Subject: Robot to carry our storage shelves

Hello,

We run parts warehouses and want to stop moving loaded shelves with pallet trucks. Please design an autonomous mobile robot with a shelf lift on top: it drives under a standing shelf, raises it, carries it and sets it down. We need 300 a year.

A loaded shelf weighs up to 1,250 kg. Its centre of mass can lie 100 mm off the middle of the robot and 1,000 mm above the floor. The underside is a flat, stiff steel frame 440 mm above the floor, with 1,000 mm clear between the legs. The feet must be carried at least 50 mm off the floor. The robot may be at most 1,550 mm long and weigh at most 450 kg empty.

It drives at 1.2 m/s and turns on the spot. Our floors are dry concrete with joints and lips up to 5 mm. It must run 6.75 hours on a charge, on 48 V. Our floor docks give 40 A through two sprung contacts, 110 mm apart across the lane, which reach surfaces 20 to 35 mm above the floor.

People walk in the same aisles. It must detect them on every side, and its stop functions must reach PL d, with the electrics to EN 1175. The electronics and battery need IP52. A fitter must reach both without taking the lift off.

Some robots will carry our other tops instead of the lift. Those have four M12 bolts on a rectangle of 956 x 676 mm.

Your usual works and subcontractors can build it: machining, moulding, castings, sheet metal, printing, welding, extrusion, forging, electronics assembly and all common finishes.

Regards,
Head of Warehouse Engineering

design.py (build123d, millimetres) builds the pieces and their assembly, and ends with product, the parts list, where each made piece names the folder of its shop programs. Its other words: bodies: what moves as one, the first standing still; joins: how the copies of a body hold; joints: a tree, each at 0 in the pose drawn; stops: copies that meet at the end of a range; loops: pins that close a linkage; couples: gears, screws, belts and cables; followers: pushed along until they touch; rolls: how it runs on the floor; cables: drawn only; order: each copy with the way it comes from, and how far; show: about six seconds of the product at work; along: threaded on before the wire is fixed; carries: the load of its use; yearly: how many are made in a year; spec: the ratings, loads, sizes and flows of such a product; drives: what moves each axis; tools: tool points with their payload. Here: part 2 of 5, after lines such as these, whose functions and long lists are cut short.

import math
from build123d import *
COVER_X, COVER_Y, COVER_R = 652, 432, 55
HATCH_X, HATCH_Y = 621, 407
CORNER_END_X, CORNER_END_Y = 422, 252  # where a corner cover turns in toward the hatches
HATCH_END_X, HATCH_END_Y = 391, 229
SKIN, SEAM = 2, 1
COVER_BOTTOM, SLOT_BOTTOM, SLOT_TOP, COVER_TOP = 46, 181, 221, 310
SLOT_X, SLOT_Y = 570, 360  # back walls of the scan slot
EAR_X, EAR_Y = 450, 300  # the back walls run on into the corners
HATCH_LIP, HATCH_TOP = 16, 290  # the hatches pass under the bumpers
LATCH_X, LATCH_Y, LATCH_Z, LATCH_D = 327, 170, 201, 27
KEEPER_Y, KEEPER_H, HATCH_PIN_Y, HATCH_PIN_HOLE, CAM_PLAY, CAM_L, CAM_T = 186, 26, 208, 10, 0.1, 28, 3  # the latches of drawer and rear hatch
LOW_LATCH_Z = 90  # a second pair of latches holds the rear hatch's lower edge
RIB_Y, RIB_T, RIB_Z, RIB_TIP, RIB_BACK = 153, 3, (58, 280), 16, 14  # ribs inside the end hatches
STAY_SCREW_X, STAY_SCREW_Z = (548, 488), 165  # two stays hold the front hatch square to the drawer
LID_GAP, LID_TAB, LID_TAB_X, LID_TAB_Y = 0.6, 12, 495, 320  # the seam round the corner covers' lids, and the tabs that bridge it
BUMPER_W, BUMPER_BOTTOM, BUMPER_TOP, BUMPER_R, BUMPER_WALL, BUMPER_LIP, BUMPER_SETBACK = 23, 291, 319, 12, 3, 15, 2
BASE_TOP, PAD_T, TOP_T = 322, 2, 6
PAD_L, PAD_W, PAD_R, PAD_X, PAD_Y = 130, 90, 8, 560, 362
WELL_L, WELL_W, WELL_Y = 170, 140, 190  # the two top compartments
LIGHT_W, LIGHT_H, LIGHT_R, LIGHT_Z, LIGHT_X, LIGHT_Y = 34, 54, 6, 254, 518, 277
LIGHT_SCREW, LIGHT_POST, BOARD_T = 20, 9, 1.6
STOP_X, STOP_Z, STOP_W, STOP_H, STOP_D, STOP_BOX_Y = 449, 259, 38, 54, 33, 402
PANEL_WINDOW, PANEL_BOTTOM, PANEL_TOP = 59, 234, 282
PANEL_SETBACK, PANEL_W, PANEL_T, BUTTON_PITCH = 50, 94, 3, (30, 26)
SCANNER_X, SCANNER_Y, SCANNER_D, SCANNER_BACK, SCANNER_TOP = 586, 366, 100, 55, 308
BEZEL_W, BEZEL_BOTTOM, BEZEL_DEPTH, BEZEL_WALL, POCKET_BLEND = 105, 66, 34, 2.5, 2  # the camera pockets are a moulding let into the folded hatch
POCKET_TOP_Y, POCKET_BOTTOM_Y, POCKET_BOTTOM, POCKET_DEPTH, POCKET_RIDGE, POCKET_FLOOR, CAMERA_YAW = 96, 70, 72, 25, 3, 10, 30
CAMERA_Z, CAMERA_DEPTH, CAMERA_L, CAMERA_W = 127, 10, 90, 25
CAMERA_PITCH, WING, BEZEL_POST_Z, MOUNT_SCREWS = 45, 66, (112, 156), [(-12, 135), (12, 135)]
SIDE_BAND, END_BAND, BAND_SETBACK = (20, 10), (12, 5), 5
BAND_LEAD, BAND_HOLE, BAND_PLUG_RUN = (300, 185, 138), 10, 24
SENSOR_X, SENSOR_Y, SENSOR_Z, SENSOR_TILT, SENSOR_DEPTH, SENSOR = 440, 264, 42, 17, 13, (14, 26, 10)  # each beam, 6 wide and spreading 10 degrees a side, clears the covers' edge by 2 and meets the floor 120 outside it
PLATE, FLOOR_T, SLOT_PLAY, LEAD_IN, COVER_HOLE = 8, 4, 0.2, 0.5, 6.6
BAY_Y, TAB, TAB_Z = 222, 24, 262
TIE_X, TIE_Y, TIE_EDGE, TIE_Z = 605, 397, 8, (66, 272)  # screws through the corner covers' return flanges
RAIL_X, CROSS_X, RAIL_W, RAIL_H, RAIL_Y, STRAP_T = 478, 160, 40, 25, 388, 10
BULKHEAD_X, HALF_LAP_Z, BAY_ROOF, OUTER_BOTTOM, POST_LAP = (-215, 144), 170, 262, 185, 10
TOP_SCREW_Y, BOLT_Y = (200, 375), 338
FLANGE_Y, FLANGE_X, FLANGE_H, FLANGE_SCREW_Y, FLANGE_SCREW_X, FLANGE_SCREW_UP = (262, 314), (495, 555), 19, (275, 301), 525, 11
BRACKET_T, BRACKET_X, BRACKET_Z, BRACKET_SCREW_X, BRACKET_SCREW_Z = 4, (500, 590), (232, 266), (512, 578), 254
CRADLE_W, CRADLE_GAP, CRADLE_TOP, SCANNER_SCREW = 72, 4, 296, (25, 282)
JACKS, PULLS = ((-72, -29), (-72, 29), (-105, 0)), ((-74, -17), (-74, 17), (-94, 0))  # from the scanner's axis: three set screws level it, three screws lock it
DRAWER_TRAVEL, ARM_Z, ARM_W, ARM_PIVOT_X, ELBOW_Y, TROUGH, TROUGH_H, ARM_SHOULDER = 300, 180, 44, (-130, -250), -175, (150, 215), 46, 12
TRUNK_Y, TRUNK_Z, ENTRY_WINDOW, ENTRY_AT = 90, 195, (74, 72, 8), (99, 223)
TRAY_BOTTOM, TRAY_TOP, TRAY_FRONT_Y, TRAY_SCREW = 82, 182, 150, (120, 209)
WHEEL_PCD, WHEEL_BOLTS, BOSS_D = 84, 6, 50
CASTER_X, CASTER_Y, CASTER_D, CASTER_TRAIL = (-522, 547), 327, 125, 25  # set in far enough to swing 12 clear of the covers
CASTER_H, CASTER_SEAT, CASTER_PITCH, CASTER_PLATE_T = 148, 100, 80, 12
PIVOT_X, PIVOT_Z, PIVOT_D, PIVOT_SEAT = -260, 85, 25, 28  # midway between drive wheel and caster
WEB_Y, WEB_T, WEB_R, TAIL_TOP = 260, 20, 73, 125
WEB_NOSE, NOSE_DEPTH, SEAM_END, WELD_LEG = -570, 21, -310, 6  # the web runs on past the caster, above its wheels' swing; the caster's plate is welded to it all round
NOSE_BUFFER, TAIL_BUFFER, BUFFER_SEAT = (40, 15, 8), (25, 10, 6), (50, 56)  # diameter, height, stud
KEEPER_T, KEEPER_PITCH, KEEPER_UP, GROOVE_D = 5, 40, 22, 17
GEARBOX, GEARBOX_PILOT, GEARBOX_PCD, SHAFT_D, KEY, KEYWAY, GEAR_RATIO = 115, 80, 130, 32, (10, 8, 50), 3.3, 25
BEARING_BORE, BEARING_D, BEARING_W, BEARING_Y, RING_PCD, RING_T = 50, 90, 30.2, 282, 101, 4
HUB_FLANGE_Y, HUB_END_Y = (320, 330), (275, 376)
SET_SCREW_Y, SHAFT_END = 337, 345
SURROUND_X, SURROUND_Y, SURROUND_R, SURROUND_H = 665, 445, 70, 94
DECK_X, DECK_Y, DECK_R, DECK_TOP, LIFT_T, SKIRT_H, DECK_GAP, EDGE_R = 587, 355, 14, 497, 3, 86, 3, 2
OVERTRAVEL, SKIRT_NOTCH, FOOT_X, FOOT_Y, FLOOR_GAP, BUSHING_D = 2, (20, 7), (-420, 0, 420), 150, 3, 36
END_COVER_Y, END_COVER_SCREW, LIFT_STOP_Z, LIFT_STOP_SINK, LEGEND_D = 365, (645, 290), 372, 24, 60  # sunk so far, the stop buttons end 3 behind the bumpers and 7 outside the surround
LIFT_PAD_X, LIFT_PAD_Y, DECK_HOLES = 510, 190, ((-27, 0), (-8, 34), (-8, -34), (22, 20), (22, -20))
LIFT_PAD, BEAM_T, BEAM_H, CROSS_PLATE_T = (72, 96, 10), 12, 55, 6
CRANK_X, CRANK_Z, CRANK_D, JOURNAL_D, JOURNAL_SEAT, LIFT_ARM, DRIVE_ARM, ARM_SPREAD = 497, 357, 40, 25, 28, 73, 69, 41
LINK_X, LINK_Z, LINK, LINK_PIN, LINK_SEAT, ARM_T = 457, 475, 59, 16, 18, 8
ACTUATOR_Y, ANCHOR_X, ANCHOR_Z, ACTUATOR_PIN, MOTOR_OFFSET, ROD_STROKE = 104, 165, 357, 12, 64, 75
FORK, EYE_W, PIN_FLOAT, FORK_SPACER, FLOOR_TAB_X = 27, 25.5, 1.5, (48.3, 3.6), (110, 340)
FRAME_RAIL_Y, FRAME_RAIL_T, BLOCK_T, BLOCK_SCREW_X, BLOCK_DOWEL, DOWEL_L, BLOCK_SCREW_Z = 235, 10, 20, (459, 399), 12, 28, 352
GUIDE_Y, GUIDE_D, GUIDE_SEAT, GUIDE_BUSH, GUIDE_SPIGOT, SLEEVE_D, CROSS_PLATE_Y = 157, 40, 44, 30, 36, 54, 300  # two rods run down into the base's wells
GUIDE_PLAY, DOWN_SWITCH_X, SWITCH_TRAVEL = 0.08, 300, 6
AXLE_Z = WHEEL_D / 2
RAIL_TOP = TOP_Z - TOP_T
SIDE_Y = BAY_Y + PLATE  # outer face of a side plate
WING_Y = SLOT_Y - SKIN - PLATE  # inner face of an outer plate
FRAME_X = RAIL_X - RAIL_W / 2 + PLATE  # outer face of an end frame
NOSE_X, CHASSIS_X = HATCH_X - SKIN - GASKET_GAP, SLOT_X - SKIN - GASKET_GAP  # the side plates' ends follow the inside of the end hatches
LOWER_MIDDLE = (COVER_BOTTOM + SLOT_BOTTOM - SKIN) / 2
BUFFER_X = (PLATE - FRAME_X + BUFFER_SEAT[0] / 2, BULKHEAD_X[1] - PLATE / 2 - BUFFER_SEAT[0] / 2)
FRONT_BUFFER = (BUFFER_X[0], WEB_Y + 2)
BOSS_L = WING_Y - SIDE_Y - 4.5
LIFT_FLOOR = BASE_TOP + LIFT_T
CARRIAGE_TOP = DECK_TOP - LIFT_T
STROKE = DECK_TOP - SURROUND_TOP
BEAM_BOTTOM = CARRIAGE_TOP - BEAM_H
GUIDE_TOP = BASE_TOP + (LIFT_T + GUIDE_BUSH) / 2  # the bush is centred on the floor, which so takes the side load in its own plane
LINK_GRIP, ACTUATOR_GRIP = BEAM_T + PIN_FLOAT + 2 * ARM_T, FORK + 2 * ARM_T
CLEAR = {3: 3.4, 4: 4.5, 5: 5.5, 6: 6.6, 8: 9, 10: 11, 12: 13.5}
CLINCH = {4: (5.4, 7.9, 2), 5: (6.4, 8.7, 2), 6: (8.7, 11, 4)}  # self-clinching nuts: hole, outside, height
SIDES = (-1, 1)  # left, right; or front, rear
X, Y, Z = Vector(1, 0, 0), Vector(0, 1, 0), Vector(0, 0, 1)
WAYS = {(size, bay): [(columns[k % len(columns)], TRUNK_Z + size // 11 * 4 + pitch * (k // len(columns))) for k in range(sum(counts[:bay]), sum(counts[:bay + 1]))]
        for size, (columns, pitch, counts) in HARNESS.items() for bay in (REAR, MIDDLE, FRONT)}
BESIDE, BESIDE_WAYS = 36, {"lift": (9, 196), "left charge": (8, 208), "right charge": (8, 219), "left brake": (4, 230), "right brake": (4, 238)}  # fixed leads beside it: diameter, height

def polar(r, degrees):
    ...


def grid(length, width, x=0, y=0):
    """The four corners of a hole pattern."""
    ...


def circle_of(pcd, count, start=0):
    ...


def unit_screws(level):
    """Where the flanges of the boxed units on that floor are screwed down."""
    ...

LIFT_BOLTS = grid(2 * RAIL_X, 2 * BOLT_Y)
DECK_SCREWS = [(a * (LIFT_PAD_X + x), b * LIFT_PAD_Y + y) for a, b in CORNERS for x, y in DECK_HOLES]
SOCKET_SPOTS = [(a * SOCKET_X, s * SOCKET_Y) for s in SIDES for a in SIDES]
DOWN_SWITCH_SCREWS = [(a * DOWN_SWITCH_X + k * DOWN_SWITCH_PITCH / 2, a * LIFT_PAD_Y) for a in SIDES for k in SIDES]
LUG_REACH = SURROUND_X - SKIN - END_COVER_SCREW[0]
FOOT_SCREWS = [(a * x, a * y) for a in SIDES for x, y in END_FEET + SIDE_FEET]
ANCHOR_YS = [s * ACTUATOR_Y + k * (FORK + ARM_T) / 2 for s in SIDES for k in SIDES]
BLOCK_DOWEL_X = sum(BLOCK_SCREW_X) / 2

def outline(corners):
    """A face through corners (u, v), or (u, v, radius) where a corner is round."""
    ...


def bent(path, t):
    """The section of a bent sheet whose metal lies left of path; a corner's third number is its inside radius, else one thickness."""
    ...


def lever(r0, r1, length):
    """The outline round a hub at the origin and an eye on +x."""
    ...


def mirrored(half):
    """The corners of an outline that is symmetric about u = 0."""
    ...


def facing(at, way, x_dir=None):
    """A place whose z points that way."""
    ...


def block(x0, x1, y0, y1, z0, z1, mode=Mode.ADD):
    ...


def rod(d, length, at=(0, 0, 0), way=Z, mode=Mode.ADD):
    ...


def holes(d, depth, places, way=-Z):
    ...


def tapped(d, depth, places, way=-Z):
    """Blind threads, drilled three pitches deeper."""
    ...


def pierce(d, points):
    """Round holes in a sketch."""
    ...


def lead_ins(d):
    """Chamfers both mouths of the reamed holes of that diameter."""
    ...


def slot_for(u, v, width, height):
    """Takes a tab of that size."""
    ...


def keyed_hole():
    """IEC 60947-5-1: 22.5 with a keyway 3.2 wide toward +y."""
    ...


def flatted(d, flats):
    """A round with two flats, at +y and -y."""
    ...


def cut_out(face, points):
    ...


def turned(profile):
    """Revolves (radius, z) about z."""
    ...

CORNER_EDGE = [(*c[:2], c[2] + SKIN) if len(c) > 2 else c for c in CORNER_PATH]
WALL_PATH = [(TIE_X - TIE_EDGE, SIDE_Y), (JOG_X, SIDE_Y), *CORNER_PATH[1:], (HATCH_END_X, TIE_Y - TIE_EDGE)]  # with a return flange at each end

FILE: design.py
def bumper_sections():
    """Out from the top cover's edge, and up: the bumper's wall, what closes its ends, and the room under it."""
    wall, lip, under = BUMPER_WALL, RAIL_TOP - BUMPER_WALL, BUMPER_TOP - BUMPER_WALL
    inside = [(BUMPER_W - wall, BUMPER_BOTTOM), (BUMPER_W - wall - 0.6, under, BUMPER_R - wall), (wall + 0.3, under, 1), (wall + 0.2, lip), (-BUMPER_LIP, lip)]
    shell = [(-BUMPER_LIP + 0.1, lip + wall), (0.2, lip + wall), (0.3, BUMPER_TOP), (BUMPER_W - 0.6, BUMPER_TOP, BUMPER_R), (BUMPER_W, BUMPER_BOTTOM)] + inside
    end = inside[:-1] + [(0.5, lip), (1, BUMPER_BOTTOM)]
    room = inside + [(-BUMPER_LIP - 2, BUMPER_BOTTOM)]
    return shell, end, room


def round_the_corner(section):
    """A section led along the rear right corner's outline."""
    x, y = COVER_X - COVER_R, COVER_Y - COVER_R
    face = Plane(origin=(COVER_X, y, 0), x_dir=X, z_dir=-Y) * outline(section)
    centre = Axis((x, y, 0), Z)
    return Solid.revolve(face, 90, centre).fuse(Solid.extrude(face, -Y * (y - HATCH_END_Y + 10)), Solid.extrude(face.rotate(centre, 90), -X * (x - HATCH_END_X + 10)))


def bumper_ends(inset=0):
    """The two drafted planes that end a corner bumper; their normals point into it."""
    ends = ((Vector(COVER_X, CORNER_END_Y), Vector(CORNER_END_Y - HATCH_END_Y, HATCH_X - COVER_X) * -1), (Vector(CORNER_END_X, COVER_Y), Vector(COVER_Y - HATCH_Y, HATCH_END_X - CORNER_END_X)))
    return [Plane(origin=at + way.normalized() * (BUMPER_SETBACK + inset) + Z * BUMPER_TOP, z_dir=way.normalized() - Z * math.tan(math.radians(3))) for at, way in ends]


def beyond(plane):
    """What lies just outside one end of a corner bumper."""
    return Solid.make_box(120, 120, 60, plane.shift_origin(plane.from_local_coords((-60, -60))).offset(-60))


def corner_bumper(hand):
    shell, end, _ = bumper_sections()
    with BuildPart() as bumper:
        add(round_the_corner(shell))
        add([round_the_corner(end) & beyond(plane) for plane in bumper_ends(BUMPER_WALL)])
        add([beyond(plane) for plane in bumper_ends()], mode=Mode.SUBTRACT)
        if hand < 0:
            mirror(about=Plane.XZ, mode=Mode.REPLACE)
    return bumper.part


def make_scanner_corner_bumper():
    return corner_bumper(1)


def make_plain_corner_bumper():
    return corner_bumper(-1)


SIDE_BUMPER = (HATCH_END_X - SEAM, math.degrees(math.atan2(CORNER_END_X - HATCH_END_X, COVER_Y - HATCH_Y)))  # half length at the cover's edge, mitre
END_BUMPER = (HATCH_END_Y - SEAM, math.degrees(math.atan2(CORNER_END_Y - HATCH_END_Y, COVER_X - HATCH_X)))


def straight_section():
    """An inner skirt closes the gap over the hatch."""
    *shell, (back, lip) = bumper_sections()[0]
    return outline(shell + [(0, lip), (0, BUMPER_BOTTOM), (-BUMPER_WALL, BUMPER_BOTTOM), (-BUMPER_WALL, lip), (back, lip)])


def straight_bumper(half, mitre):
    slope = math.tan(math.radians(mitre))
    with BuildPart() as bumper:
        extrude(Plane.YZ * straight_section(), half + 40, both=True)
        with BuildSketch():
            add(outline(mirrored([(half - 20 * slope, -20), (half + 25 * slope, 25)])))
        extrude(amount=BASE_TOP, mode=Mode.INTERSECT)
    return bumper.part


def make_side_bumper():
    return straight_bumper(*SIDE_BUMPER)


def make_end_bumper():
    return straight_bumper(*END_BUMPER)


def tie_holes(*heights):
    holes(CLINCH[5][0], SKIN, [(TIE_X, SIDE_Y, z) for z in heights], Y)
    holes(CLINCH[5][0], SKIN, [(HATCH_END_X, TIE_Y, z) for z in heights], X)


def make_lower_corner():
    """Turned over, it serves the other hand; the nuts go in the lower holes."""
    with BuildPart() as wall:
        extrude(bent(WALL_PATH, SKIN), LOWER_MIDDLE - COVER_BOTTOM, both=True)
        tie_holes(*[s * (LOWER_MIDDLE - TIE_Z[0]) for s in SIDES])
    return wall.part


def upper_corner(hand, panel=False):
    with BuildPart() as wall:
        extrude(Plane.XY.offset(SLOT_TOP + SKIN) * bent(WALL_PATH, SKIN), COVER_TOP - SLOT_TOP - SKIN, dir=Z)
        tie_holes(TIE_Z[1])
        with BuildSketch(Plane.XZ.offset(-COVER_Y)):
            with Locations((LIGHT_X, LIGHT_Z)):
                RectangleRounded(LIGHT_W, LIGHT_H, LIGHT_R)
            with Locations((STOP_X, STOP_Z + 4)):
                RectangleRounded(STOP_W, STOP_H, LIGHT_R)
        extrude(amount=SKIN, mode=Mode.SUBTRACT)
        with BuildSketch(Plane.YZ.offset(COVER_X)), Locations((LIGHT_Y, LIGHT_Z)):
            RectangleRounded(LIGHT_W, LIGHT_H, LIGHT_R)
        extrude(amount=-SKIN, mode=Mode.SUBTRACT)
        if panel:
            block(COVER_X - PANEL_WINDOW, COVER_X + 1, COVER_Y - PANEL_WINDOW, COVER_Y + 1, PANEL_BOTTOM, PANEL_TOP, Mode.SUBTRACT)
        if hand < 0:
            mirror(about=Plane.XZ, mode=Mode.REPLACE)
    return wall.part


def make_scanner_corner():
    return upper_corner(1)


def make_panel_corner():
    return upper_corner(-1, panel=True)


def make_plain_corner():
    return upper_corner(-1)


def by_scanner(ahead, aside):
    """A place in the rear right corner, told from its scanner."""
    return tuple(Vector(SCANNER_X, SCANNER_Y) + Vector(ahead, aside).rotate(Axis.Z, 45))[:2]


def inside_the_wall():
    """What a corner cover encloses, less the seam."""
    first, second, *_, third, last = (Vector(*c[:2]) for c in CORNER_EDGE)
    rim = outline([tuple(first * 2 - second)[:2], *CORNER_EDGE[1:-1], tuple(last * 2 - third)[:2], (0, 0)])
    return Face(rim.outer_wire().offset_2d(-SKIN - LID_GAP))


def corner_plate(hand, upper):
    """The floor or the roof of the scan slot in a corner, with two flanges that are screwed to the chassis."""
    face, way = (SLOT_TOP, -1) if upper else (SLOT_BOTTOM, 1)  # the face that looks into the slot, and the way its flanges point
    back, bend = face - way * SKIN, 2 * SKIN
    with BuildPart() as plate:
        with BuildSketch(Plane.XY.offset(min(face, back))):
            add(outline(CORNER_EDGE + [(HATCH_END_X, SLOT_Y + SEAM), (FRAME_X + bend, SLOT_Y + SEAM), (FRAME_X + bend, FLANGE_Y[0]), (FRAME_X + 14, FLANGE_Y[0]),
                                       (FRAME_X + 14, SIDE_Y + bend), (SLOT_X + SEAM, SIDE_Y + bend), (SLOT_X + SEAM, HATCH_END_Y)]))
            add(inside_the_wall(), mode=Mode.INTERSECT)
            with Locations((LID_TAB_X, COVER_Y - SKIN), Pos(COVER_X - SKIN, LID_TAB_Y) * Rot(0, 0, 90)):
                Rectangle(LID_TAB, 2 * SKIN)  # the tabs lie on the wall's edge, and are welded there
            if hand > 0:
                pierce(SCANNER_D + 6, [(SCANNER_X, SCANNER_Y)])
            if hand > 0 and upper:
                pierce(7, [by_scanner(*p) for p in JACKS + PULLS])  # a hex key levels the scanner from the slot
            if upper:
                pierce(CLEAR[4], [(STOP_X, STOP_BOX_Y + y) for y in (-14, 14)])
        extrude(amount=SKIN)
        for plane, root, span, along in ((Plane.XZ.offset(-FLANGE_Y[0]), FRAME_X, FLANGE_Y, Y), (Plane.YZ.offset(FLANGE_X[0]), SIDE_Y, FLANGE_X, X)):
            extrude(plane * bent([(root, face + way * FLANGE_H), (root, back), (root + bend + 4, back)][::way], SKIN), span[1] - span[0], dir=along)
        holes(COVER_HOLE, SKIN, [(FRAME_X, y, face + way * FLANGE_SCREW_UP) for y in FLANGE_SCREW_Y], X)
        holes(COVER_HOLE, SKIN, [(FLANGE_SCREW_X, SIDE_Y, face + way * FLANGE_SCREW_UP)], Y)
        if hand < 0:
            mirror(about=Plane.XZ, mode=Mode.REPLACE)
    return plate.part


def make_scanner_lid():
    return corner_plate(1, upper=False)


def make_plain_lid():
    return corner_plate(-1, upper=False)


def make_scanner_shelf():
    return corner_plate(1, upper=True)


def make_plain_shelf():
    return corner_plate(-1, upper=True)


BUTTONS = grid(*BUTTON_PITCH, 0, (PANEL_BOTTOM + PANEL_TOP) / 2)


def make_control_panel():
    with BuildPart() as panel:
        with BuildSketch():
            add(outline(mirrored([(PANEL_W / 2, SLOT_TOP + SKIN), (PANEL_W / 2, BUMPER_BOTTOM, 3)])))
            cut_out(flatted(16.2, 14.2), BUTTONS)
        extrude(amount=-PANEL_T)
    return panel.part


def hatch(half, ear, depth, lead, band, screws=(), latches=(), camera=False):
    """Lies along x with its face at y = 0; the scan slot is folded into it. screws: round holes, as (diameter, from the middle); latches: their heights."""
    path = [(-HATCH_LIP, COVER_BOTTOM), (0, COVER_BOTTOM), (0, SLOT_BOTTOM), (-depth, SLOT_BOTTOM), (-depth, SLOT_TOP), (0, SLOT_TOP), (0, HATCH_TOP)]
    with BuildPart() as panel:
        extrude(Plane.YZ * bent(path, SKIN), half - SEAM, both=True)
        block(-ear, ear, -depth - SKIN, -depth, SLOT_BOTTOM + 5, SLOT_TOP - 5)
        for d, along in screws:
            holes(d, SKIN, [(a * along, -depth, LATCH_Z) for a in SIDES], -Y)
        for z in latches:
            for a in SIDES:
                extrude(Plane.XZ.offset(depth if z > SLOT_BOTTOM else 0) * Pos(a * LATCH_Y, z) * flatted(16.2, 14.2), SKIN, dir=-Y, mode=Mode.SUBTRACT)
        holes(BAND_HOLE, SKIN, [(lead, BAND_SETBACK + band[0] / 2 - depth, SLOT_BOTTOM)])  # the status band's plug passes, and the band covers it
        if camera:
            block(-BEZEL_W - 0.4, BEZEL_W + 0.4, -BEZEL_DEPTH - 0.4, 1, BEZEL_BOTTOM - 0.4, SLOT_BOTTOM + 1, Mode.SUBTRACT)
            holes(CLEAR[4], SKIN, [(a * TRAY_SCREW[0], -depth, TRAY_SCREW[1]) for a in SIDES], -Y)
    return panel.part


def make_side_hatch():
    return hatch(HATCH_END_X, EAR_X, HATCH_Y - SLOT_Y, BAND_LEAD[0], SIDE_BAND, [(7, LATCH_X)])


def make_front_hatch():
    return hatch(HATCH_END_Y, EAR_Y, HATCH_X - SLOT_X, BAND_LEAD[1], END_BAND, latches=[LATCH_Z], camera=True)


def make_rear_hatch():
    return hatch(HATCH_END_Y, EAR_Y, HATCH_X - SLOT_X, BAND_LEAD[2], END_BAND, [(HATCH_PIN_HOLE, HATCH_PIN_Y)], [LATCH_Z, LOW_LATCH_Z])


HATCH_INSIDE, UNDER_LEDGE, OVER_LEDGE = HATCH_X - SKIN, SLOT_BOTTOM - SKIN, SLOT_TOP + SKIN


def make_hatch_rib():
    """Bridges the scan slot from behind and backs both panels of an end hatch; the folds are drawn true to it as it is welded in."""
    (low, high), wall, tip = RIB_Z, SLOT_X - SKIN, HATCH_INSIDE - RIB_TIP
    with BuildPart() as rib:
        with BuildSketch(Plane.XZ):
            add(outline([(HATCH_INSIDE, low), (HATCH_INSIDE, UNDER_LEDGE, 3), (wall, UNDER_LEDGE, 2), (wall, OVER_LEDGE, 2), (HATCH_INSIDE, OVER_LEDGE, 3), (HATCH_INSIDE, high), (tip, high, 5),
                         (wall - RIB_BACK, OVER_LEDGE + 12, 10), (wall - RIB_BACK, UNDER_LEDGE - 12, 10), (tip, low, 5)]))
        extrude(amount=RIB_T / 2, both=True)
    return rib.part


def make_hatch_stay():
    """Welded into the front hatch and screwed to the drawer's side, so that the slides hold the hatch's lower edge against its gasket."""
    tail, under = STAY_SCREW_X[1] - 14, 2 * STAY_SCREW_Z - UNDER_LEDGE
    with BuildPart() as stay:
        with BuildSketch(Plane.XZ):
            add(outline([(HATCH_INSIDE, RIB_Z[0]), (HATCH_INSIDE, UNDER_LEDGE, 3), (tail, UNDER_LEDGE, 5), (tail, under, 5), (STAY_SCREW_X[0], under - 12, 20), (HATCH_INSIDE - RIB_TIP, RIB_Z[0], 5)]))
            pierce(COVER_HOLE, [(x, STAY_SCREW_Z) for x in STAY_SCREW_X])
        extrude(amount=RIB_T / 2, both=True)
    return stay.part


SENSOR_LOOK, SENSOR_UP = Vector(*polar(1, -SENSOR_TILT)), Vector(*polar(1, 90 - SENSOR_TILT))  # out from the cover's inside, and up
SENSOR_SEAT = Vector(-SENSOR_DEPTH, SENSOR_Z) - SENSOR_LOOK * SENSOR[2]


def make_sensor_bracket():
    """The cover's inside is x = 0; the leg leans in, and the sensor sticks on its outer face."""
    tip, knee = SENSOR_SEAT - SENSOR_UP * 4, SENSOR_SEAT - SENSOR_UP * (SENSOR_SEAT.X / SENSOR_UP.X)
    with BuildPart() as bracket:
        extrude(Plane.XZ * bent([(tip.X, tip.Y), (0, knee.Y), (0, knee.Y + 25)], SKIN), SENSOR[0] / 2, both=True)
    return bracket.part


POCKET_SLANT = Vector(0, POCKET_TOP_Y - POCKET_BOTTOM_Y, SLOT_BOTTOM - POCKET_BOTTOM).normalized()
MOUNT_X = HATCH_X - SLOT_X  # from the bezel's face to the camera bracket
CAMERA_AT = Vector(*polar(CAMERA_DEPTH / math.sin(math.radians(CAMERA_YAW)), CAMERA_YAW - 90)) + Vector(*polar(BEZEL_WALL + 1.2, CAMERA_YAW))


def pocket_edge(z, depth=0):
    """How far from the middle a pocket's leaning outer wall lies."""
    return POCKET_BOTTOM_Y + ((z - POCKET_BOTTOM) * POCKET_SLANT.Y - depth / math.tan(math.radians(CAMERA_YAW))) / POCKET_SLANT.Z


POCKET_FRAME = Plane(origin=(0, pocket_edge(CAMERA_Z), CAMERA_Z), x_dir=X, z_dir=POCKET_SLANT)  # across the right pocket: x in depth, y outward
BEZEL_POSTS = [(s * (pocket_edge(z, POCKET_DEPTH) - POCKET_FLOOR / 2), z) for s in SIDES for z in BEZEL_POST_Z]


def camera_plane(side):
    """A camera's face, x up its length, z the way it looks: the two look across each other."""
    at, look = POCKET_FRAME.from_local_coords(CAMERA_AT), POCKET_FRAME.from_local_coords(polar(-1, CAMERA_YAW)) - POCKET_FRAME.origin
    at, up, look = (Vector(v.X, side * v.Y, v.Z) for v in (at, POCKET_SLANT, look))
    return Plane(origin=at, x_dir=up, z_dir=look)


def camera_pocket(side, wall=0):
    """Runs from a rounded trapezium in the face to a narrow floor, and is open at the top."""
    grow, top, sections = 0.8 * wall, SLOT_BOTTOM + 10, []
    for depth, low, inner_r, outer_r in ((0, POCKET_BOTTOM - grow, 20, 16), (POCKET_DEPTH, POCKET_BOTTOM + 8 - grow, 3, 3)):
        outer = [pocket_edge(z, depth) + grow / POCKET_SLANT.Z for z in (low, top)]
        inner = [y - POCKET_FLOOR - 2 * grow for y in outer] if depth else [POCKET_RIDGE - grow] * 2
        corners = [(inner[1], top), (inner[0], low, inner_r + grow), (outer[0], low, outer_r + grow), (outer[1], top)]
        sections.append((Plane.YZ.offset(depth + wall) * outline([(side * c[0], *c[1:]) for c in corners])).outer_wire())
    return Solid.make_loft(sections, True)


def bezel_ledge(up=0):
    """The drafted flange that carries the hatch's ledge across the bezel."""
    ends = ((BEZEL_WALL, BEZEL_W, SLOT_BOTTOM - 0.4), (BEZEL_DEPTH, BEZEL_W - 2, SLOT_BOTTOM))
    return Solid.make_loft([Wire.make_polygon([(x, -y, z - BEZEL_WALL), (x, y, z - BEZEL_WALL), (x, y, z + up), (x, -y, z + up)]) for x, y, z in ends], True)


def make_camera_bezel():
    """Its face lies at x = 0."""
    with BuildPart() as bezel:
        block(0, BEZEL_WALL, -BEZEL_W, BEZEL_W, BEZEL_BOTTOM, SLOT_BOTTOM - 0.4)
        add(bezel_ledge())
        add([camera_pocket(s, BEZEL_WALL) - bezel_ledge(20) for s in SIDES])
        add([camera_pocket(s) for s in SIDES], mode=Mode.SUBTRACT)
        rim = bezel.faces().sort_by(Axis.X)[0].edges()
        fillet([e for e in rim if abs(e.center().Y) < BEZEL_W - 1 and BEZEL_BOTTOM + 1 < e.center().Z < SLOT_BOTTOM - 1], POCKET_BLEND)
        for s in SIDES:
            middle = camera_plane(s).origin
            with BuildSketch(facing((0, middle.Y, middle.Z), X, camera_plane(s).x_dir)):
                SlotOverall(CAMERA_L - 1, CAMERA_W - 4)
            extrude(amount=POCKET_DEPTH + BEZEL_WALL, taper=2, mode=Mode.SUBTRACT)
        with Locations(*[facing((MOUNT_X, y, z), -X) for y, z in BEZEL_POSTS]):
            Cone(3.6, 3.9, MOUNT_X - POCKET_DEPTH - 1, align=(Align.CENTER, Align.CENTER, Align.MIN))
            Cone(1.8, 1.55, MOUNT_X - POCKET_DEPTH - BEZEL_WALL, align=(Align.CENTER, Align.CENTER, Align.MIN), mode=Mode.SUBTRACT)
    return bezel.part


def make_camera_bracket():
    """In the bezel's coordinates; each wing carries a camera by its back."""
    back, run = CAMERA_AT + Vector(*polar(CAMERA_W, CAMERA_YAW)), Vector(*polar(1, CAMERA_YAW - 90))
    tip, knee = back - run * (CAMERA_W / 2), back + run * ((MOUNT_X - back.X) / run.X)
    roots = [POCKET_FRAME.from_local_coords((MOUNT_X, knee.Y - 5, k * WING / 2)) for k in SIDES]
    with BuildPart() as bracket:
        extrude(POCKET_FRAME * bent([(tip.X, tip.Y), (knee.X, knee.Y), (MOUNT_X, knee.Y - 5)], SKIN), WING / 2, both=True)
        holes(CLEAR[3], SKIN, [camera_plane(1).from_local_coords((k * CAMERA_PITCH / 2, 0, -CAMERA_W)) for k in SIDES], -camera_plane(1).z_dir)
        mirror(about=Plane.XZ)
        extrude(Plane.YZ.offset(MOUNT_X) * outline(mirrored([(p.Y, p.Z) for p in roots])), SKIN, dir=X)
        holes(5, SKIN, [(MOUNT_X, y, z) for y, z in BEZEL_POSTS], X)
        holes(CLEAR[4], SKIN, [(MOUNT_X, y, z) for y, z in MOUNT_SCREWS], X)
    return bracket.part


LENS = (LIGHT_W - 0.5, LIGHT_H - 0.5)


def make_light_lens():
    """Its face lies at z = 0, flush with the cover; its flange is taped to the cover's inside."""
    with BuildPart() as lens:
        with BuildSketch():
            RectangleRounded(*LENS, LIGHT_R)
        extrude(amount=-SKIN)
        with BuildSketch(Plane.XY.offset(-SKIN)):
            RectangleRounded(LENS[0] + 6, LENS[1] + 5, LIGHT_R + 2)
            RectangleRounded(LENS[0] - 4, LENS[1] - 4, LIGHT_R - 2, mode=Mode.SUBTRACT)
        extrude(amount=-SKIN)
        with Locations(*[(0, s * LIGHT_SCREW, -SKIN) for s in SIDES]):
            Cone(2.3, 2.45, LIGHT_POST - SKIN, align=(Align.CENTER, Align.CENTER, Align.MAX))
        holes(1.8, 6.5, [(0, s * LIGHT_SCREW, -LIGHT_POST) for s in SIDES], Z)
    return lens.part


LIGHT_BOARD = (28, 48)


def make_light_board():
    with BuildPart() as board:
        with BuildSketch():
            Rectangle(*LIGHT_BOARD)
            pierce(2.7, [(0, s * LIGHT_SCREW) for s in SIDES])
        extrude(amount=BOARD_T)
    return board.part


CRADLE_Z = BRACKET_Z[0] + BRACKET_T + CRADLE_GAP


def make_scanner_bracket():
    """Screwed to the side plate from inside the bay."""
    (near, far), (bottom, top), root = BRACKET_X, BRACKET_Z, SIDE_Y + 2 * BRACKET_T + 2
    edge = sum(by_scanner(-SCANNER_BACK - 3, 0))  # x + y along the scanner's back
    with BuildPart() as bracket:
        extrude(Plane.YZ.offset(near) * bent([(SIDE_Y, top), (SIDE_Y, bottom), (root, bottom)], BRACKET_T), far - near, dir=X)
        with BuildSketch(Plane.XY.offset(bottom)):
            add(outline([(near, root), (far, root), (far, edge - far, 5), (near + 22, edge - near - 22, 5), (near, edge - near - 22, 5)]))
            pierce(5, [by_scanner(*p) for p in JACKS])
            pierce(CLEAR[5], [by_scanner(*p) for p in PULLS])
        extrude(amount=BRACKET_T)
        holes(CLINCH[6][0], BRACKET_T, [(x, SIDE_Y, BRACKET_SCREW_Z) for x in BRACKET_SCREW_X], Y)
    return bracket.part


def make_scanner_cradle():
    """In the scanner's coordinates. It stands on the bracket's three set screws."""
    half, root, tail = CRADLE_W / 2, -SCANNER_BACK - 2 * BRACKET_T - 2, JACKS[2][0] - 7
    with BuildPart() as cradle:
        extrude(Plane.XZ * bent([(root, CRADLE_Z), (-SCANNER_BACK, CRADLE_Z), (-SCANNER_BACK, CRADLE_TOP)], BRACKET_T), half, both=True)
        with BuildSketch(Plane.XY.offset(CRADLE_Z)):
            add(outline([(root, -half), (root, half), (JACKS[0][0] - 10, half, 5), (tail, 6, 5), (tail, -6, 5), (JACKS[0][0] - 10, -half, 5)]))
            pierce(5, PULLS)
        extrude(amount=BRACKET_T)
        holes(CLEAR[5], BRACKET_T, [(-SCANNER_BACK, s * SCANNER_SCREW[0], SCANNER_SCREW[1]) for s in SIDES], -X)
    return cradle.part


# ---------------------------------------------------------------- Bogies. Round pieces have z along the axle, measured from the robot's middle


def make_bogie_web():
    with BuildPart() as web:
        with BuildSketch(Plane.XZ):
            add(outline([(WEB_NOSE, CASTER_H), (WEB_NOSE, CASTER_H - NOSE_DEPTH, 12), (CASTER_X[0] + 40, CASTER_H - NOSE_DEPTH, 80),
                         (PIVOT_X - 30, PIVOT_Z - 42, 60), (0, PIVOT_Z - 42), (BULKHEAD_X[1] + 16, TAIL_TOP - 32, 10),
                         (BULKHEAD_X[1] + 16, TAIL_TOP), (BUFFER_X[1] - 20, TAIL_TOP, 20), (40, CASTER_H)]))
            with Locations((0, AXLE_Z)):
                Circle(WEB_R)
            pierce(GEARBOX_PILOT, [(0, AXLE_Z)])
            pierce(CLEAR[8], [(x, AXLE_Z + z) for x, z in circle_of(GEARBOX_PCD, 4, 45)])
            pierce(50.3, [(PIVOT_X, PIVOT_Z)])
        extrude(amount=WEB_T / 2, both=True)
        tapped(TAIL_BUFFER[2], 10, [(BUFFER_X[1], 0, TAIL_TOP)])
    return web.part


def make_bogie_boss():
    r, seat, half = 25, PIVOT_SEAT / 2, BOSS_L / 2
    with BuildPart() as boss:
        turned([(seat + 0.5, -half), (r - 1, -half), (r, 1 - half), (r, half - 1), (r - 1, half), (seat + 0.5, half), (seat, half - 0.5), (seat, 0.5 - half)])
    return boss.part


def make_bogie_plate():
    x, edge, land = CASTER_X[0], CASTER_SEAT / 2 + 3, WELD_LEG + 4
    inner, front = WEB_Y - WEB_T / 2 - land, WEB_NOSE - land
    with BuildPart() as plate:
        with BuildSketch():
            add(outline([(SEAM_END, inner, 5), (SEAM_END, WEB_Y + WEB_T / 2 + land, 10), (x + edge, CASTER_Y + edge, 20), (front, CASTER_Y + edge, 10), (front, inner, 10)]))
            pierce(8, grid(CASTER_PITCH, CASTER_PITCH, x, CASTER_Y))
            pierce(NOSE_BUFFER[2], [FRONT_BUFFER])
        extrude(amount=CASTER_PLATE_T / 2, both=True)
    return plate.part


PIVOT_PIN_Y = (BAY_Y + 0.5, WING_Y + PLATE + KEEPER_T + 6)


def make_pivot_pin():
    r, groove, (start, end) = PIVOT_D / 2 - 0.02, WING_Y + PLATE - 0.2, PIVOT_PIN_Y
    with BuildPart() as pin:
        turned([(0, start), (r - 0.5, start), (r, start + 1), (r, groove), (GROOVE_D / 2, groove), (GROOVE_D / 2, groove + KEEPER_T + 0.4), (r, groove + KEEPER_T + 0.4), (r, end - 1), (r - 1, end), (0, end)])
    return pin.part


def make_keeper_plate():
    with BuildPart() as keeper:
        with BuildSketch():
            with Locations((0, KEEPER_UP)):
                RectangleRounded(KEEPER_PITCH + 24, 2 * KEEPER_UP - GROOVE_D - 0.6, 3)  # its edge lies in the pin's groove, as DIN 15058
            pierce(CLEAR[6], [(a * KEEPER_PITCH / 2, KEEPER_UP) for a in SIDES])
        extrude(amount=KEEPER_T)
    return keeper.part


HOUSING_FLANGE = (WEB_Y + WEB_T / 2, WEB_Y + WEB_T / 2 + 10)
HOUSING_END, BARREL_R = BEARING_Y + BEARING_W - 0.1, 56.5


def make_bearing_housing():
    pilot, seat, (back, front) = GEARBOX_PILOT / 2 - 0.02, BEARING_D / 2, HOUSING_FLANGE
    with BuildPart() as housing:
        turned([(35, WEB_Y), (pilot - 1, WEB_Y), (pilot, WEB_Y + 1), (pilot, back), (WEB_R, back), (WEB_R, front), (BARREL_R, front), (BARREL_R, HOUSING_END),
                (seat + 0.7, HOUSING_END), (seat, HOUSING_END - 0.7), (seat, BEARING_Y), (35, BEARING_Y)])
        holes(CLEAR[8], front - back, [(*p, front) for p in circle_of(GEARBOX_PCD, 4, 45)])
        tapped(4, 10, [(*p, HOUSING_END) for p in circle_of(RING_PCD, 6)])
    return housing.part


def make_bearing_ring():
    with BuildPart() as ring:
        with BuildSketch():
            Circle(BARREL_R + 1)
            pierce(BEARING_D - 10, [(0, 0)])
            pierce(CLEAR[4], circle_of(RING_PCD, 6))
        extrude(amount=RING_T)
    return ring.part


def make_wheel_hub():
    journal, bore, boss, (start, end), (back, front) = BEARING_BORE / 2 + 0.005, SHAFT_D / 2, BOSS_D / 2 - 0.02, HUB_END_Y, HUB_FLANGE_Y
    with BuildPart() as hub:
        turned([(bore + 0.7, start), (journal - 0.7, start), (journal, start + 0.7), (journal, BEARING_Y - 2.15), (23.5, BEARING_Y - 2.15), (23.5, BEARING_Y), (journal, BEARING_Y),  # groove for DIN 471
                (journal, BEARING_Y + BEARING_W), (30, BEARING_Y + BEARING_W), (30, back), (54, back), (54, front), (boss, front), (boss, end - 1), (boss - 1, end), (bore, end), (bore, start + 0.7)])
        block(0, bore + KEYWAY, -KEY[0] / 2, KEY[0] / 2, start, end, Mode.SUBTRACT)  # keyway to DIN 6885
        holes(8, front - back, [(*p, front) for p in circle_of(WHEEL_PCD, WHEEL_BOLTS, 30)])
        holes(6, boss, [(0, 0, SET_SCREW_Y)], -X)  # M6 set screw, opposite the key
    return hub.part


# ---------------------------------------------------------------- Lift: frame and surround


def make_lift_floor():
    edge = SKIN + FLOOR_GAP  # the welded surround drops over it with room all round, where drips run off too
    with BuildPart() as floor:
        with BuildSketch():
            RectangleRounded(2 * (SURROUND_X - edge), 2 * (SURROUND_Y - edge), SURROUND_R - edge)
            pierce(BUSHING_D, SOCKET_SPOTS)  # the four plugs stand up through these, and are locked by hand before the deck goes on
            pierce(CLEAR[12], LIFT_BOLTS)
            pierce(SLEEVE_D + 0.4, [(0, s * GUIDE_Y) for s in SIDES])
            for a in SIDES:
                for y in ANCHOR_YS:
                    slot_for(a * FLOOR_TAB_X[0], y, TAB, ARM_T)
                for s in SIDES:
                    slot_for(a * FLOOR_TAB_X[1], s * (FRAME_RAIL_Y + FRAME_RAIL_T / 2), TAB, FRAME_RAIL_T)
            pierce(3, unit_screws(LIFT_FLOOR) + DOWN_SWITCH_SCREWS)
        extrude(amount=LIFT_T)
        with Locations(*[facing((x, y, 0), -Z) for x, y in FOOT_SCREWS]):
            CounterSinkHole(2.6, 4.48, counter_sink_angle=90)
    return floor.part

def half_ring(x, y, r, t):
    """Half of a band round a rounded rectangle: one end and one side. The halves are butt welded and ground."""
    seam = x - r - 40
    return bent([(seam, -y), (x, -y, r - t), (x, y, r - t), (-seam, y)], t)


def make_surround_wall():
    with BuildPart() as wall:
        extrude(half_ring(SURROUND_X, SURROUND_Y, SURROUND_R, SKIN), SURROUND_H - LIFT_T, dir=Z)
        holes(LEGEND_D + 6, SKIN, [(SURROUND_X, 0, LIFT_STOP_Z - BASE_TOP)], -X)  # the stop button looks out here
    return wall.part


def make_stop_pocket():
    """Welded behind the surround's wall, it carries a stop button; the lift's floor and the end cover close it below and above."""
    face, edge, half = SURROUND_X - LIFT_STOP_SINK, SURROUND_X - SKIN, LEGEND_D / 2 + 6
    with BuildPart() as pocket:
        extrude(Plane.XY.offset(LIFT_T + FLOOR_GAP) * bent([(edge, -half), (face, -half), (face, half), (edge, half)], SKIN), SURROUND_H - 2 * LIFT_T - FLOOR_GAP, dir=Z)
        extrude(Plane.YZ.offset(face) * Pos(0, LIFT_STOP_Z - BASE_TOP) * keyed_hole(), SKIN, dir=-X, mode=Mode.SUBTRACT)
    return pocket.part


def make_surround_side():
    inner = DECK_Y + DECK_GAP
    with BuildPart() as top:
        with BuildSketch():
            add(outline(mirrored([(DECK_X - DECK_R, inner), (DECK_X - DECK_R, END_COVER_Y), (SURROUND_X, END_COVER_Y), (SURROUND_X, SURROUND_Y, SURROUND_R)])))
        extrude(amount=LIFT_T)
        fillet([e for e in top.edges().group_by(Axis.Z)[-1] if e.center().Y > END_COVER_Y + 1], EDGE_R)
    return top.part


def make_surround_end():
    edge, inner = END_COVER_Y - SEAM, DECK_Y + DECK_GAP
    with BuildPart() as top:
        with BuildSketch():
            half = [(DECK_X + DECK_GAP, inner, DECK_R + 2), (DECK_X - DECK_R + SEAM / 2, inner), (DECK_X - DECK_R + SEAM / 2, edge), (SURROUND_X, edge)]
            add(outline(half + [(x, -y, *r) for x, y, *r in half[::-1]]))
        extrude(amount=LIFT_T)
        fillet(top.edges().group_by(Axis.Z)[-1].sort_by(Axis.X)[-1], EDGE_R)
        with Locations(*[(END_COVER_SCREW[0], s * END_COVER_SCREW[1], LIFT_T) for s in SIDES]):
            CounterSinkHole(2.6, 4.48, counter_sink_angle=90)
    return top.part


def floor_tab(x):
    """The corners of a tab that stands in a slot of the lift's floor, outward."""
    tip = LIFT_FLOOR - LIFT_T + 0.5
    return [(x - TAB / 2, LIFT_FLOOR), (x - TAB / 2, tip), (x + TAB / 2, tip), (x + TAB / 2, LIFT_FLOOR)]


def make_frame_rail():
    with BuildPart() as rail:
        with BuildSketch(Plane.XZ):
            add(outline(mirrored([*floor_tab(FLOOR_TAB_X[1]), (CRANK_X + 30, LIFT_FLOOR), (CRANK_X + 30, CRANK_Z + 22, 10), (BLOCK_SCREW_X[-1] - 25, CRANK_Z + 22, 20), (BLOCK_SCREW_X[-1] - 85, LIFT_FLOOR + 25, 20)])))
            pierce(CLEAR[10], [(a * x, BLOCK_SCREW_Z) for a in SIDES for x in BLOCK_SCREW_X])
            pierce(BLOCK_DOWEL, [(a * BLOCK_DOWEL_X, BLOCK_SCREW_Z) for a in SIDES])
        extrude(amount=FRAME_RAIL_T / 2, both=True)
        lead_ins(BLOCK_DOWEL)
    return rail.part


def make_anchor_plate():
    """It runs through, so that the thrusts of the front and the rear actuator cancel in it."""
    with BuildPart() as plate:
        with BuildSketch(Plane.XZ):
            add(outline(mirrored([*floor_tab(FLOOR_TAB_X[0]), (ANCHOR_X + 17, LIFT_FLOOR), (ANCHOR_X + 17, ANCHOR_Z + 17, 16), (ANCHOR_X - 15, ANCHOR_Z + 17, 16), (ANCHOR_X - 65, LIFT_FLOOR + 28, 30)])))
            pierce(ACTUATOR_PIN, [(a * ANCHOR_X, ANCHOR_Z) for a in SIDES])
        extrude(amount=ARM_T / 2, both=True)
        lead_ins(ACTUATOR_PIN)
    return plate.part


def make_guide_housing():
    """Its top lies at z = 0; its shoulder stands on the floor."""
    r, seat, shoulder = SLEEVE_D / 2, GUIDE_SEAT / 2, LIFT_FLOOR - GUIDE_TOP
    with BuildPart() as housing:
        turned([(seat, 0.5 - GUIDE_BUSH), (seat + 0.5, -GUIDE_BUSH), (r - 1, -GUIDE_BUSH), (r, 1 - GUIDE_BUSH), (r, shoulder), (r + 2, shoulder), (r + 2, 0), (seat + 0.5, 0), (seat, -0.5)])
    return housing.part


def make_sole_plate():
    """As thick as the base's pads: it passes the load from the pivot blocks straight to the chassis."""
    inner, outer, ear = FRAME_RAIL_Y - BLOCK_T - 5, PAD_Y - PAD_W / 2 - 1, 15
    with BuildPart() as sole:
        with BuildSketch():
            add(outline(mirrored([(WELL_L / 2, FRAME_RAIL_Y, 5), (WELL_L / 2, inner, 5), (CRANK_X + 35, inner, 5), (CRANK_X + 35, outer, 5), (RAIL_X + ear, outer, 2),
                                  (RAIL_X + ear, BOLT_Y + ear, 10), (RAIL_X - ear, BOLT_Y + ear, 10), (RAIL_X - ear, outer, 5)])))
            pierce(CLEAR[12], [(a * RAIL_X, BOLT_Y) for a in SIDES])
        extrude(amount=PAD_T)
    return sole.part


def make_cover_lug():
    """Under an end cover, or a foot of the surround. Its thread is drilled from a jig in the welded surround; the lug leaves it 10 to wander."""
    with BuildPart() as lug:
        with BuildSketch():
            add(outline([(LUG_REACH, -15), (LUG_REACH, 15), (-40, 15, 10), (-40, -15, 10)]))
            pierce(4, [(0, 0)])
        extrude(amount=-PLATE)
    return lug.part


# ---------------------------------------------------------------- Lift: cranks, links and carriage


def make_pivot_block():
    """The lowered deck rests on its top. A dowel takes the actuators' thrust."""
    top, tail = CARRIAGE_TOP - LIFT_PAD[2] - STROKE, BLOCK_SCREW_X[-1] - 18
    with BuildPart() as pivot:
        with BuildSketch(Plane.XZ):
            add(outline([(CRANK_X + 30, LIFT_FLOOR), (CRANK_X + 30, top, 8), (CRANK_X - 18, top, 8), (BLOCK_SCREW_X[0], BLOCK_SCREW_Z + 22, 20), (tail, BLOCK_SCREW_Z + 16, 10), (tail, LIFT_FLOOR)]))
            pierce(JOURNAL_SEAT, [(CRANK_X, CRANK_Z)])
            pierce(10, [(x, BLOCK_SCREW_Z) for x in BLOCK_SCREW_X])
            pierce(BLOCK_DOWEL, [(BLOCK_DOWEL_X, BLOCK_SCREW_Z)])
        extrude(amount=BLOCK_T / 2, both=True)
        lead_ins(BLOCK_DOWEL)
    return pivot.part


CRANK_SHOULDER, CRANK_END = FRAME_RAIL_Y - BLOCK_T - 2.8, FRAME_RAIL_Y - 2.5


def make_crankshaft():
    r = JOURNAL_D / 2 - 0.03
    half = [(0, CRANK_END), (r - 1, CRANK_END), (r, CRANK_END - 1), (r, CRANK_SHOULDER), (CRANK_D / 2 - 1, CRANK_SHOULDER), (CRANK_D / 2, CRANK_SHOULDER - 1)]
    with BuildPart() as shaft:
        turned(half + [(x, -z) for x, z in half[::-1]])
    return shaft.part


def arm(length, eye, bore, t):
    with BuildPart() as plate:
        with BuildSketch():
            add(lever(CRANK_D / 2 + 9, eye, length))
            pierce(CRANK_D + 0.3, [(0, 0)])
            pierce(bore, [(length, 0)])
        extrude(amount=t / 2, both=True)
        lead_ins(bore)
    return plate.part


def make_lift_arm():
    return arm(LIFT_ARM, 17, LINK_SEAT, BEAM_T)


def make_drive_arm():
    return arm(DRIVE_ARM, 15, ACTUATOR_PIN, ARM_T)


def make_fork_spacer():
    """Sets the gap between two drive arms for welding."""
    with BuildPart() as spacer:
        Cylinder(FORK_SPACER[0] / 2, FORK)
        Hole(FORK_SPACER[0] / 2 - FORK_SPACER[1])
    return spacer.part


def make_link():
    with BuildPart() as link:
        with BuildSketch():
            with Locations((LINK / 2, 0)):
                SlotCenterToCenter(LINK, 2 * LINK_PIN + 2)
            pierce(LINK_PIN, [(0, 0), (LINK, 0)])
        extrude(amount=ARM_T / 2, both=True)
        lead_ins(LINK_PIN)
    return link.part


LINK_CLIP, ACTUATOR_CLIP = (12, 23, 1.3), (9, 18.5, 1.1)  # DIN 6799: groove, outside, thickness
LINK_REACH, ACTUATOR_REACH = LINK_GRIP + 0.5, ACTUATOR_GRIP + PIN_FLOAT  # room for thick plate and the welds' pull


def clevis_pin(d, grip, clip):
    """The underside of its head lies at z = 0; grip reaches to the groove."""
    r, groove, end = d / 2 - 0.015, -grip, -grip - clip[2] - 3.7
    with BuildPart() as pin:
        turned([(0, 3), (d / 2 + 2.5, 3), (d / 2 + 3, 2.5), (d / 2 + 3, 0), (r, 0), (r, groove), (clip[0] / 2, groove), (clip[0] / 2, groove - clip[2] - 0.05),
                (r, groove - clip[2] - 0.05), (r, end + 1), (r - 1, end), (0, end)])
    return pin.part


def make_link_pin():
    return clevis_pin(LINK_PIN, LINK_REACH, LINK_CLIP)


def make_actuator_pin():
    return clevis_pin(ACTUATOR_PIN, ACTUATOR_REACH, ACTUATOR_CLIP)


def make_lift_beam():
    """Its ends are cut away over the lowered lift arms."""
    under, inner, outer = CARRIAGE_TOP - LIFT_PAD[2], LIFT_PAD_X - LIFT_PAD[0] / 2 - SLOT_PLAY, LIFT_PAD_X + LIFT_PAD[0] / 2 - 8
    with BuildPart() as beam:
        with BuildSketch(Plane.XZ):
            add(outline(mirrored([(LINK_X - 55, BEAM_BOTTOM, 40), (CRANK_X - 3, under - 13, 40), (outer, under - 11, 5), (outer, under), (inner, under), (inner, CARRIAGE_TOP)])))
            pierce(LINK_SEAT, [(a * LINK_X, LINK_Z) for a in SIDES])
        extrude(amount=BEAM_T / 2, both=True)
        lead_ins(LINK_SEAT)
    return beam.part


def make_cross_plate():
    """The two hold the guide sleeves between them. The beams run through uncut, and a jig holds the plates against them for welding."""
    half = LIFT_PAD_Y - BEAM_T / 2
    with BuildPart() as plate:
        block(-CROSS_PLATE_T / 2, CROSS_PLATE_T / 2, -half, half, BEAM_BOTTOM, CARRIAGE_TOP)
    return plate.part


def make_cross_wing():
    """Carries a cross plate on outside the beam."""
    root = LIFT_PAD_Y + BEAM_T / 2
    with BuildPart() as wing:
        with BuildSketch(Plane.YZ):
            add(outline([(root, BEAM_BOTTOM), (LIFT_PAD_Y + 30, BEAM_BOTTOM, 10), (CROSS_PLATE_Y, CARRIAGE_TOP - 15, 5), (CROSS_PLATE_Y, CARRIAGE_TOP), (root, CARRIAGE_TOP)]))
        extrude(amount=CROSS_PLATE_T / 2, both=True)
    return wing.part


def make_lifting_pad():
    with BuildPart() as pad:
        with BuildSketch():
            RectangleRounded(*LIFT_PAD[:2], 6)
        extrude(amount=-LIFT_PAD[2])
        with Locations(*DECK_HOLES):
            CounterSinkHole(3, 4, counter_sink_angle=90)
    return pad.part


SLEEVE_L = BEAM_H - 1


def make_guide_sleeve():
    seat, r = GUIDE_SPIGOT / 2, SLEEVE_D / 2
    with BuildPart() as sleeve:
        turned([(seat + 1, 0), (r, 0), (r, SLEEVE_L), (seat, SLEEVE_L), (seat, 1)])
    return sleeve.part


GUIDE_ROD = (GUIDE_TOP - GUIDE_BUSH - OVERTRAVEL - 4 - BEAM_BOTTOM, SLEEVE_L - 2)  # its ends, from its shoulder


def make_guide_rod():
    """Pressed into its sleeve up to the shoulder at z = 0; it fills its bush at the top of the stroke too."""
    r, spigot, (tip, top) = (GUIDE_D - GUIDE_PLAY) / 2, GUIDE_SPIGOT / 2 + 0.025, GUIDE_ROD
    with BuildPart() as guide:
        turned([(0, tip), (r - 1.5, tip), (r, tip + 3), (r, 0), (spigot, 0), (spigot, top - 2), (spigot - 0.7, top), (0, top)])
    return guide.part


def make_deck():
    with BuildPart() as deck:
        with BuildSketch():
            RectangleRounded(2 * DECK_X, 2 * DECK_Y, DECK_R)
        extrude(amount=-LIFT_T)
        fillet(deck.edges().group_by(Axis.Z)[-1], EDGE_R)
        with Locations(*DECK_SCREWS):
            CounterSinkHole(4.6, 6.72, counter_sink_angle=90)
    return deck.part


def make_deck_skirt():
    width, height = SKIRT_NOTCH
    with BuildPart() as skirt:
        extrude(half_ring(DECK_X, DECK_Y, DECK_R, LIFT_T), SKIRT_H, dir=-Z)
        block(DECK_X - LIFT_T, DECK_X, -width / 2, width / 2, -SKIRT_H, height - SKIRT_H, Mode.SUBTRACT)  # for the stop button's leads
    return skirt.part


# ---------------------------------------------------------------- Bought: fasteners and bushes

CAP_HEAD = {3: 5.5, 4: 7, 5: 8.5, 6: 10, 8: 13, 10: 16}
BUTTON_HEAD = {3: (5.7, 1.65), 4: (7.6, 2.2), 5: (9.5, 2.75), 6: (10.5, 3.3)}


def make_screw(standard, d, length):
    tip = [(0, -length), (d / 2 - 0.1 * d, -length), (d / 2, 0.1 * d - length)]
    with BuildPart() as screw:
        if standard == "ISO4762":
            r, top, key = CAP_HEAD[d] / 2, d, 0.8 * d
            turned(tip + [(d / 2, 0), (r, 0), (r, 0.9 * d), (0.9 * r, d), (0, d)])
        elif standard == "ISO7380":
            r, top, key = BUTTON_HEAD[d][0] / 2, BUTTON_HEAD[d][1], 0.55 * d
            turned(tip + [(d / 2, 0), (r, 0), (r, 0.15 * top), (0.9 * r, 0.4 * top), (0.42 * r, top), (0, top)])
        elif standard == "ISO10642":
            top, key = 0, 4 * d / 6
            turned(tip + [(d / 2, -0.62 * d), (1.12 * d, 0), (0, 0)])
        elif standard == "ISO4026":
            top, key = 0, d / 2
            turned(tip + [(d / 2, 0), (0, 0)])
        elif standard == "TAPPING":
            top, key = 0.83 * d, 0.5 * d
            turned([(0, -length), (0.1 * d, -length), (d / 2, 0.8 * d - length), (d / 2, 0), (0.95 * d, 0), (0.95 * d, 0.48 * d), (0.62 * d, top), (0, top)])
        else:
            top = key = 0
            turned(tip + [(d / 2, 0), (0, 0)])
            with BuildSketch():
                RegularPolygon(0.75 * d, 6, major_radius=False)
            extrude(amount=0.625 * d)
        if key:
            with BuildSketch(Plane.XY.offset(top)):
                RegularPolygon(key / 2, 6, major_radius=False)
            extrude(amount=-0.35 * d, mode=Mode.SUBTRACT)
    return screw.part


def make_ring(bore, outside, length):
    with BuildPart() as ring:
        rod(outside, length)
        Hole(bore / 2)
    return ring.part


def make_bush(bore, outside, length, flange=None):
    """A flange (diameter, thickness) lies below z = 0."""
    r, inside, c = outside / 2, bore / 2, 0.3
    back = [(flange[0] / 2, -flange[1]), (flange[0] / 2, 0), (r, 0)] if flange else [(r, 0)]
    with BuildPart() as bush:
        turned([(inside, back[0][1] + c), (inside + c, back[0][1]), *back, (r, length - 2 * c), (r - c, length), (inside + c, length), (inside, length - c)])
    return bush.part


def make_nut(d, flats, height):
    with BuildPart() as nut:
        with BuildSketch():
            RegularPolygon(flats / 2, 6, major_radius=False)
            pierce(d, [(0, 0)])
        extrude(amount=height)
    return nut.part


def make_dowel(d, length):
    r, c = d / 2, d / 10
    with BuildPart() as dowel:
        turned([(0, 0), (r - c, 0), (r, c), (r, length - c), (r - c, length), (0, length)])
    return dowel.part


def make_hatch_pin():
    """A ball stud: its cone finds the hatch's grommet, which then sits in the neck."""
    neck = SLOT_X - SKIN - 2 - CHASSIS_X
    with BuildPart() as pin:
        turned([(0, -7), (2, -7), (2.5, -6.5), (2.5, 0), (5, 0), (5, neck), (2.5, neck), (2.5, neck + 6), (3.3, neck + 7), (3.3, neck + 8), (1, neck + 13), (0, neck + 13)])
    return pin.part


def make_shoulder_screw():
    """The shoulder stands on z = 0."""
    top = SKIN + 0.2
    with BuildPart() as screw:
        turned([(0, -8), (2.4, -8), (3, -7.4), (3, 0), (ARM_SHOULDER / 2, 0), (ARM_SHOULDER / 2, top), (10, top), (10, top + 2.5), (9.5, top + 3), (0, top + 3)])
        with BuildSketch(Plane.XY.offset(top + 3)):
            RegularPolygon(2, 6, major_radius=False)
        extrude(amount=-3, mode=Mode.SUBTRACT)
    return screw.part


def make_clinch_nut(d):
    hole, outside, height = CLINCH[d]
    with BuildPart() as nut:
        turned([(d / 2, -0.9), (hole / 2, -0.9), (hole / 2, 0), (outside / 2, 0), (outside / 2, height), (d / 2, height)])
    return nut.part


def make_grommet(hole, t, ways=(), high=2):
    """With ways, as (diameter, x, y), it is closed and grips each lead in a hole of its own; a way without a lead keeps its membrane"""
    r, half = hole / 2, t / 2
    with BuildPart() as grommet:
        turned([(0, -half - 2), (r + 1.5, -half - 2), (r + 1.5, -half), (r, -half), (r, half), (r + 1.5, half), (r + 1.5, half + high), (0, half + high)])
        for d, x, y in ways or [(hole - 6, 0, 0)]:
            holes(d, t + high + 2, [(x, y, half + high)])
    return grommet.part


def make_cable_entry(t, bays, beside):
    """Sits in the window of a wall of that thickness; x is the robot's y. The leads of those bays pass it, and those named beside them."""
    width, height, r = ENTRY_WINDOW
    ways = [(size, *way) for (size, bay), row in WAYS.items() if bay in bays for way in row] + [(d, BESIDE, z) for name, (d, z) in BESIDE_WAYS.items() if beside in name]
    with BuildPart() as entry:
        for grow, start, depth in ((3, -2, 2), (0, 0, t), (3, t, 2)):
            with BuildSketch(Plane.XY.offset(start)):
                RectangleRounded(width + grow, height + grow, r + grow / 2)
                for d, across, z in ways:
                    pierce(d, [(TRUNK_Y + across - ENTRY_AT[0], z - ENTRY_AT[1])])
            extrude(amount=depth)
    return entry.part
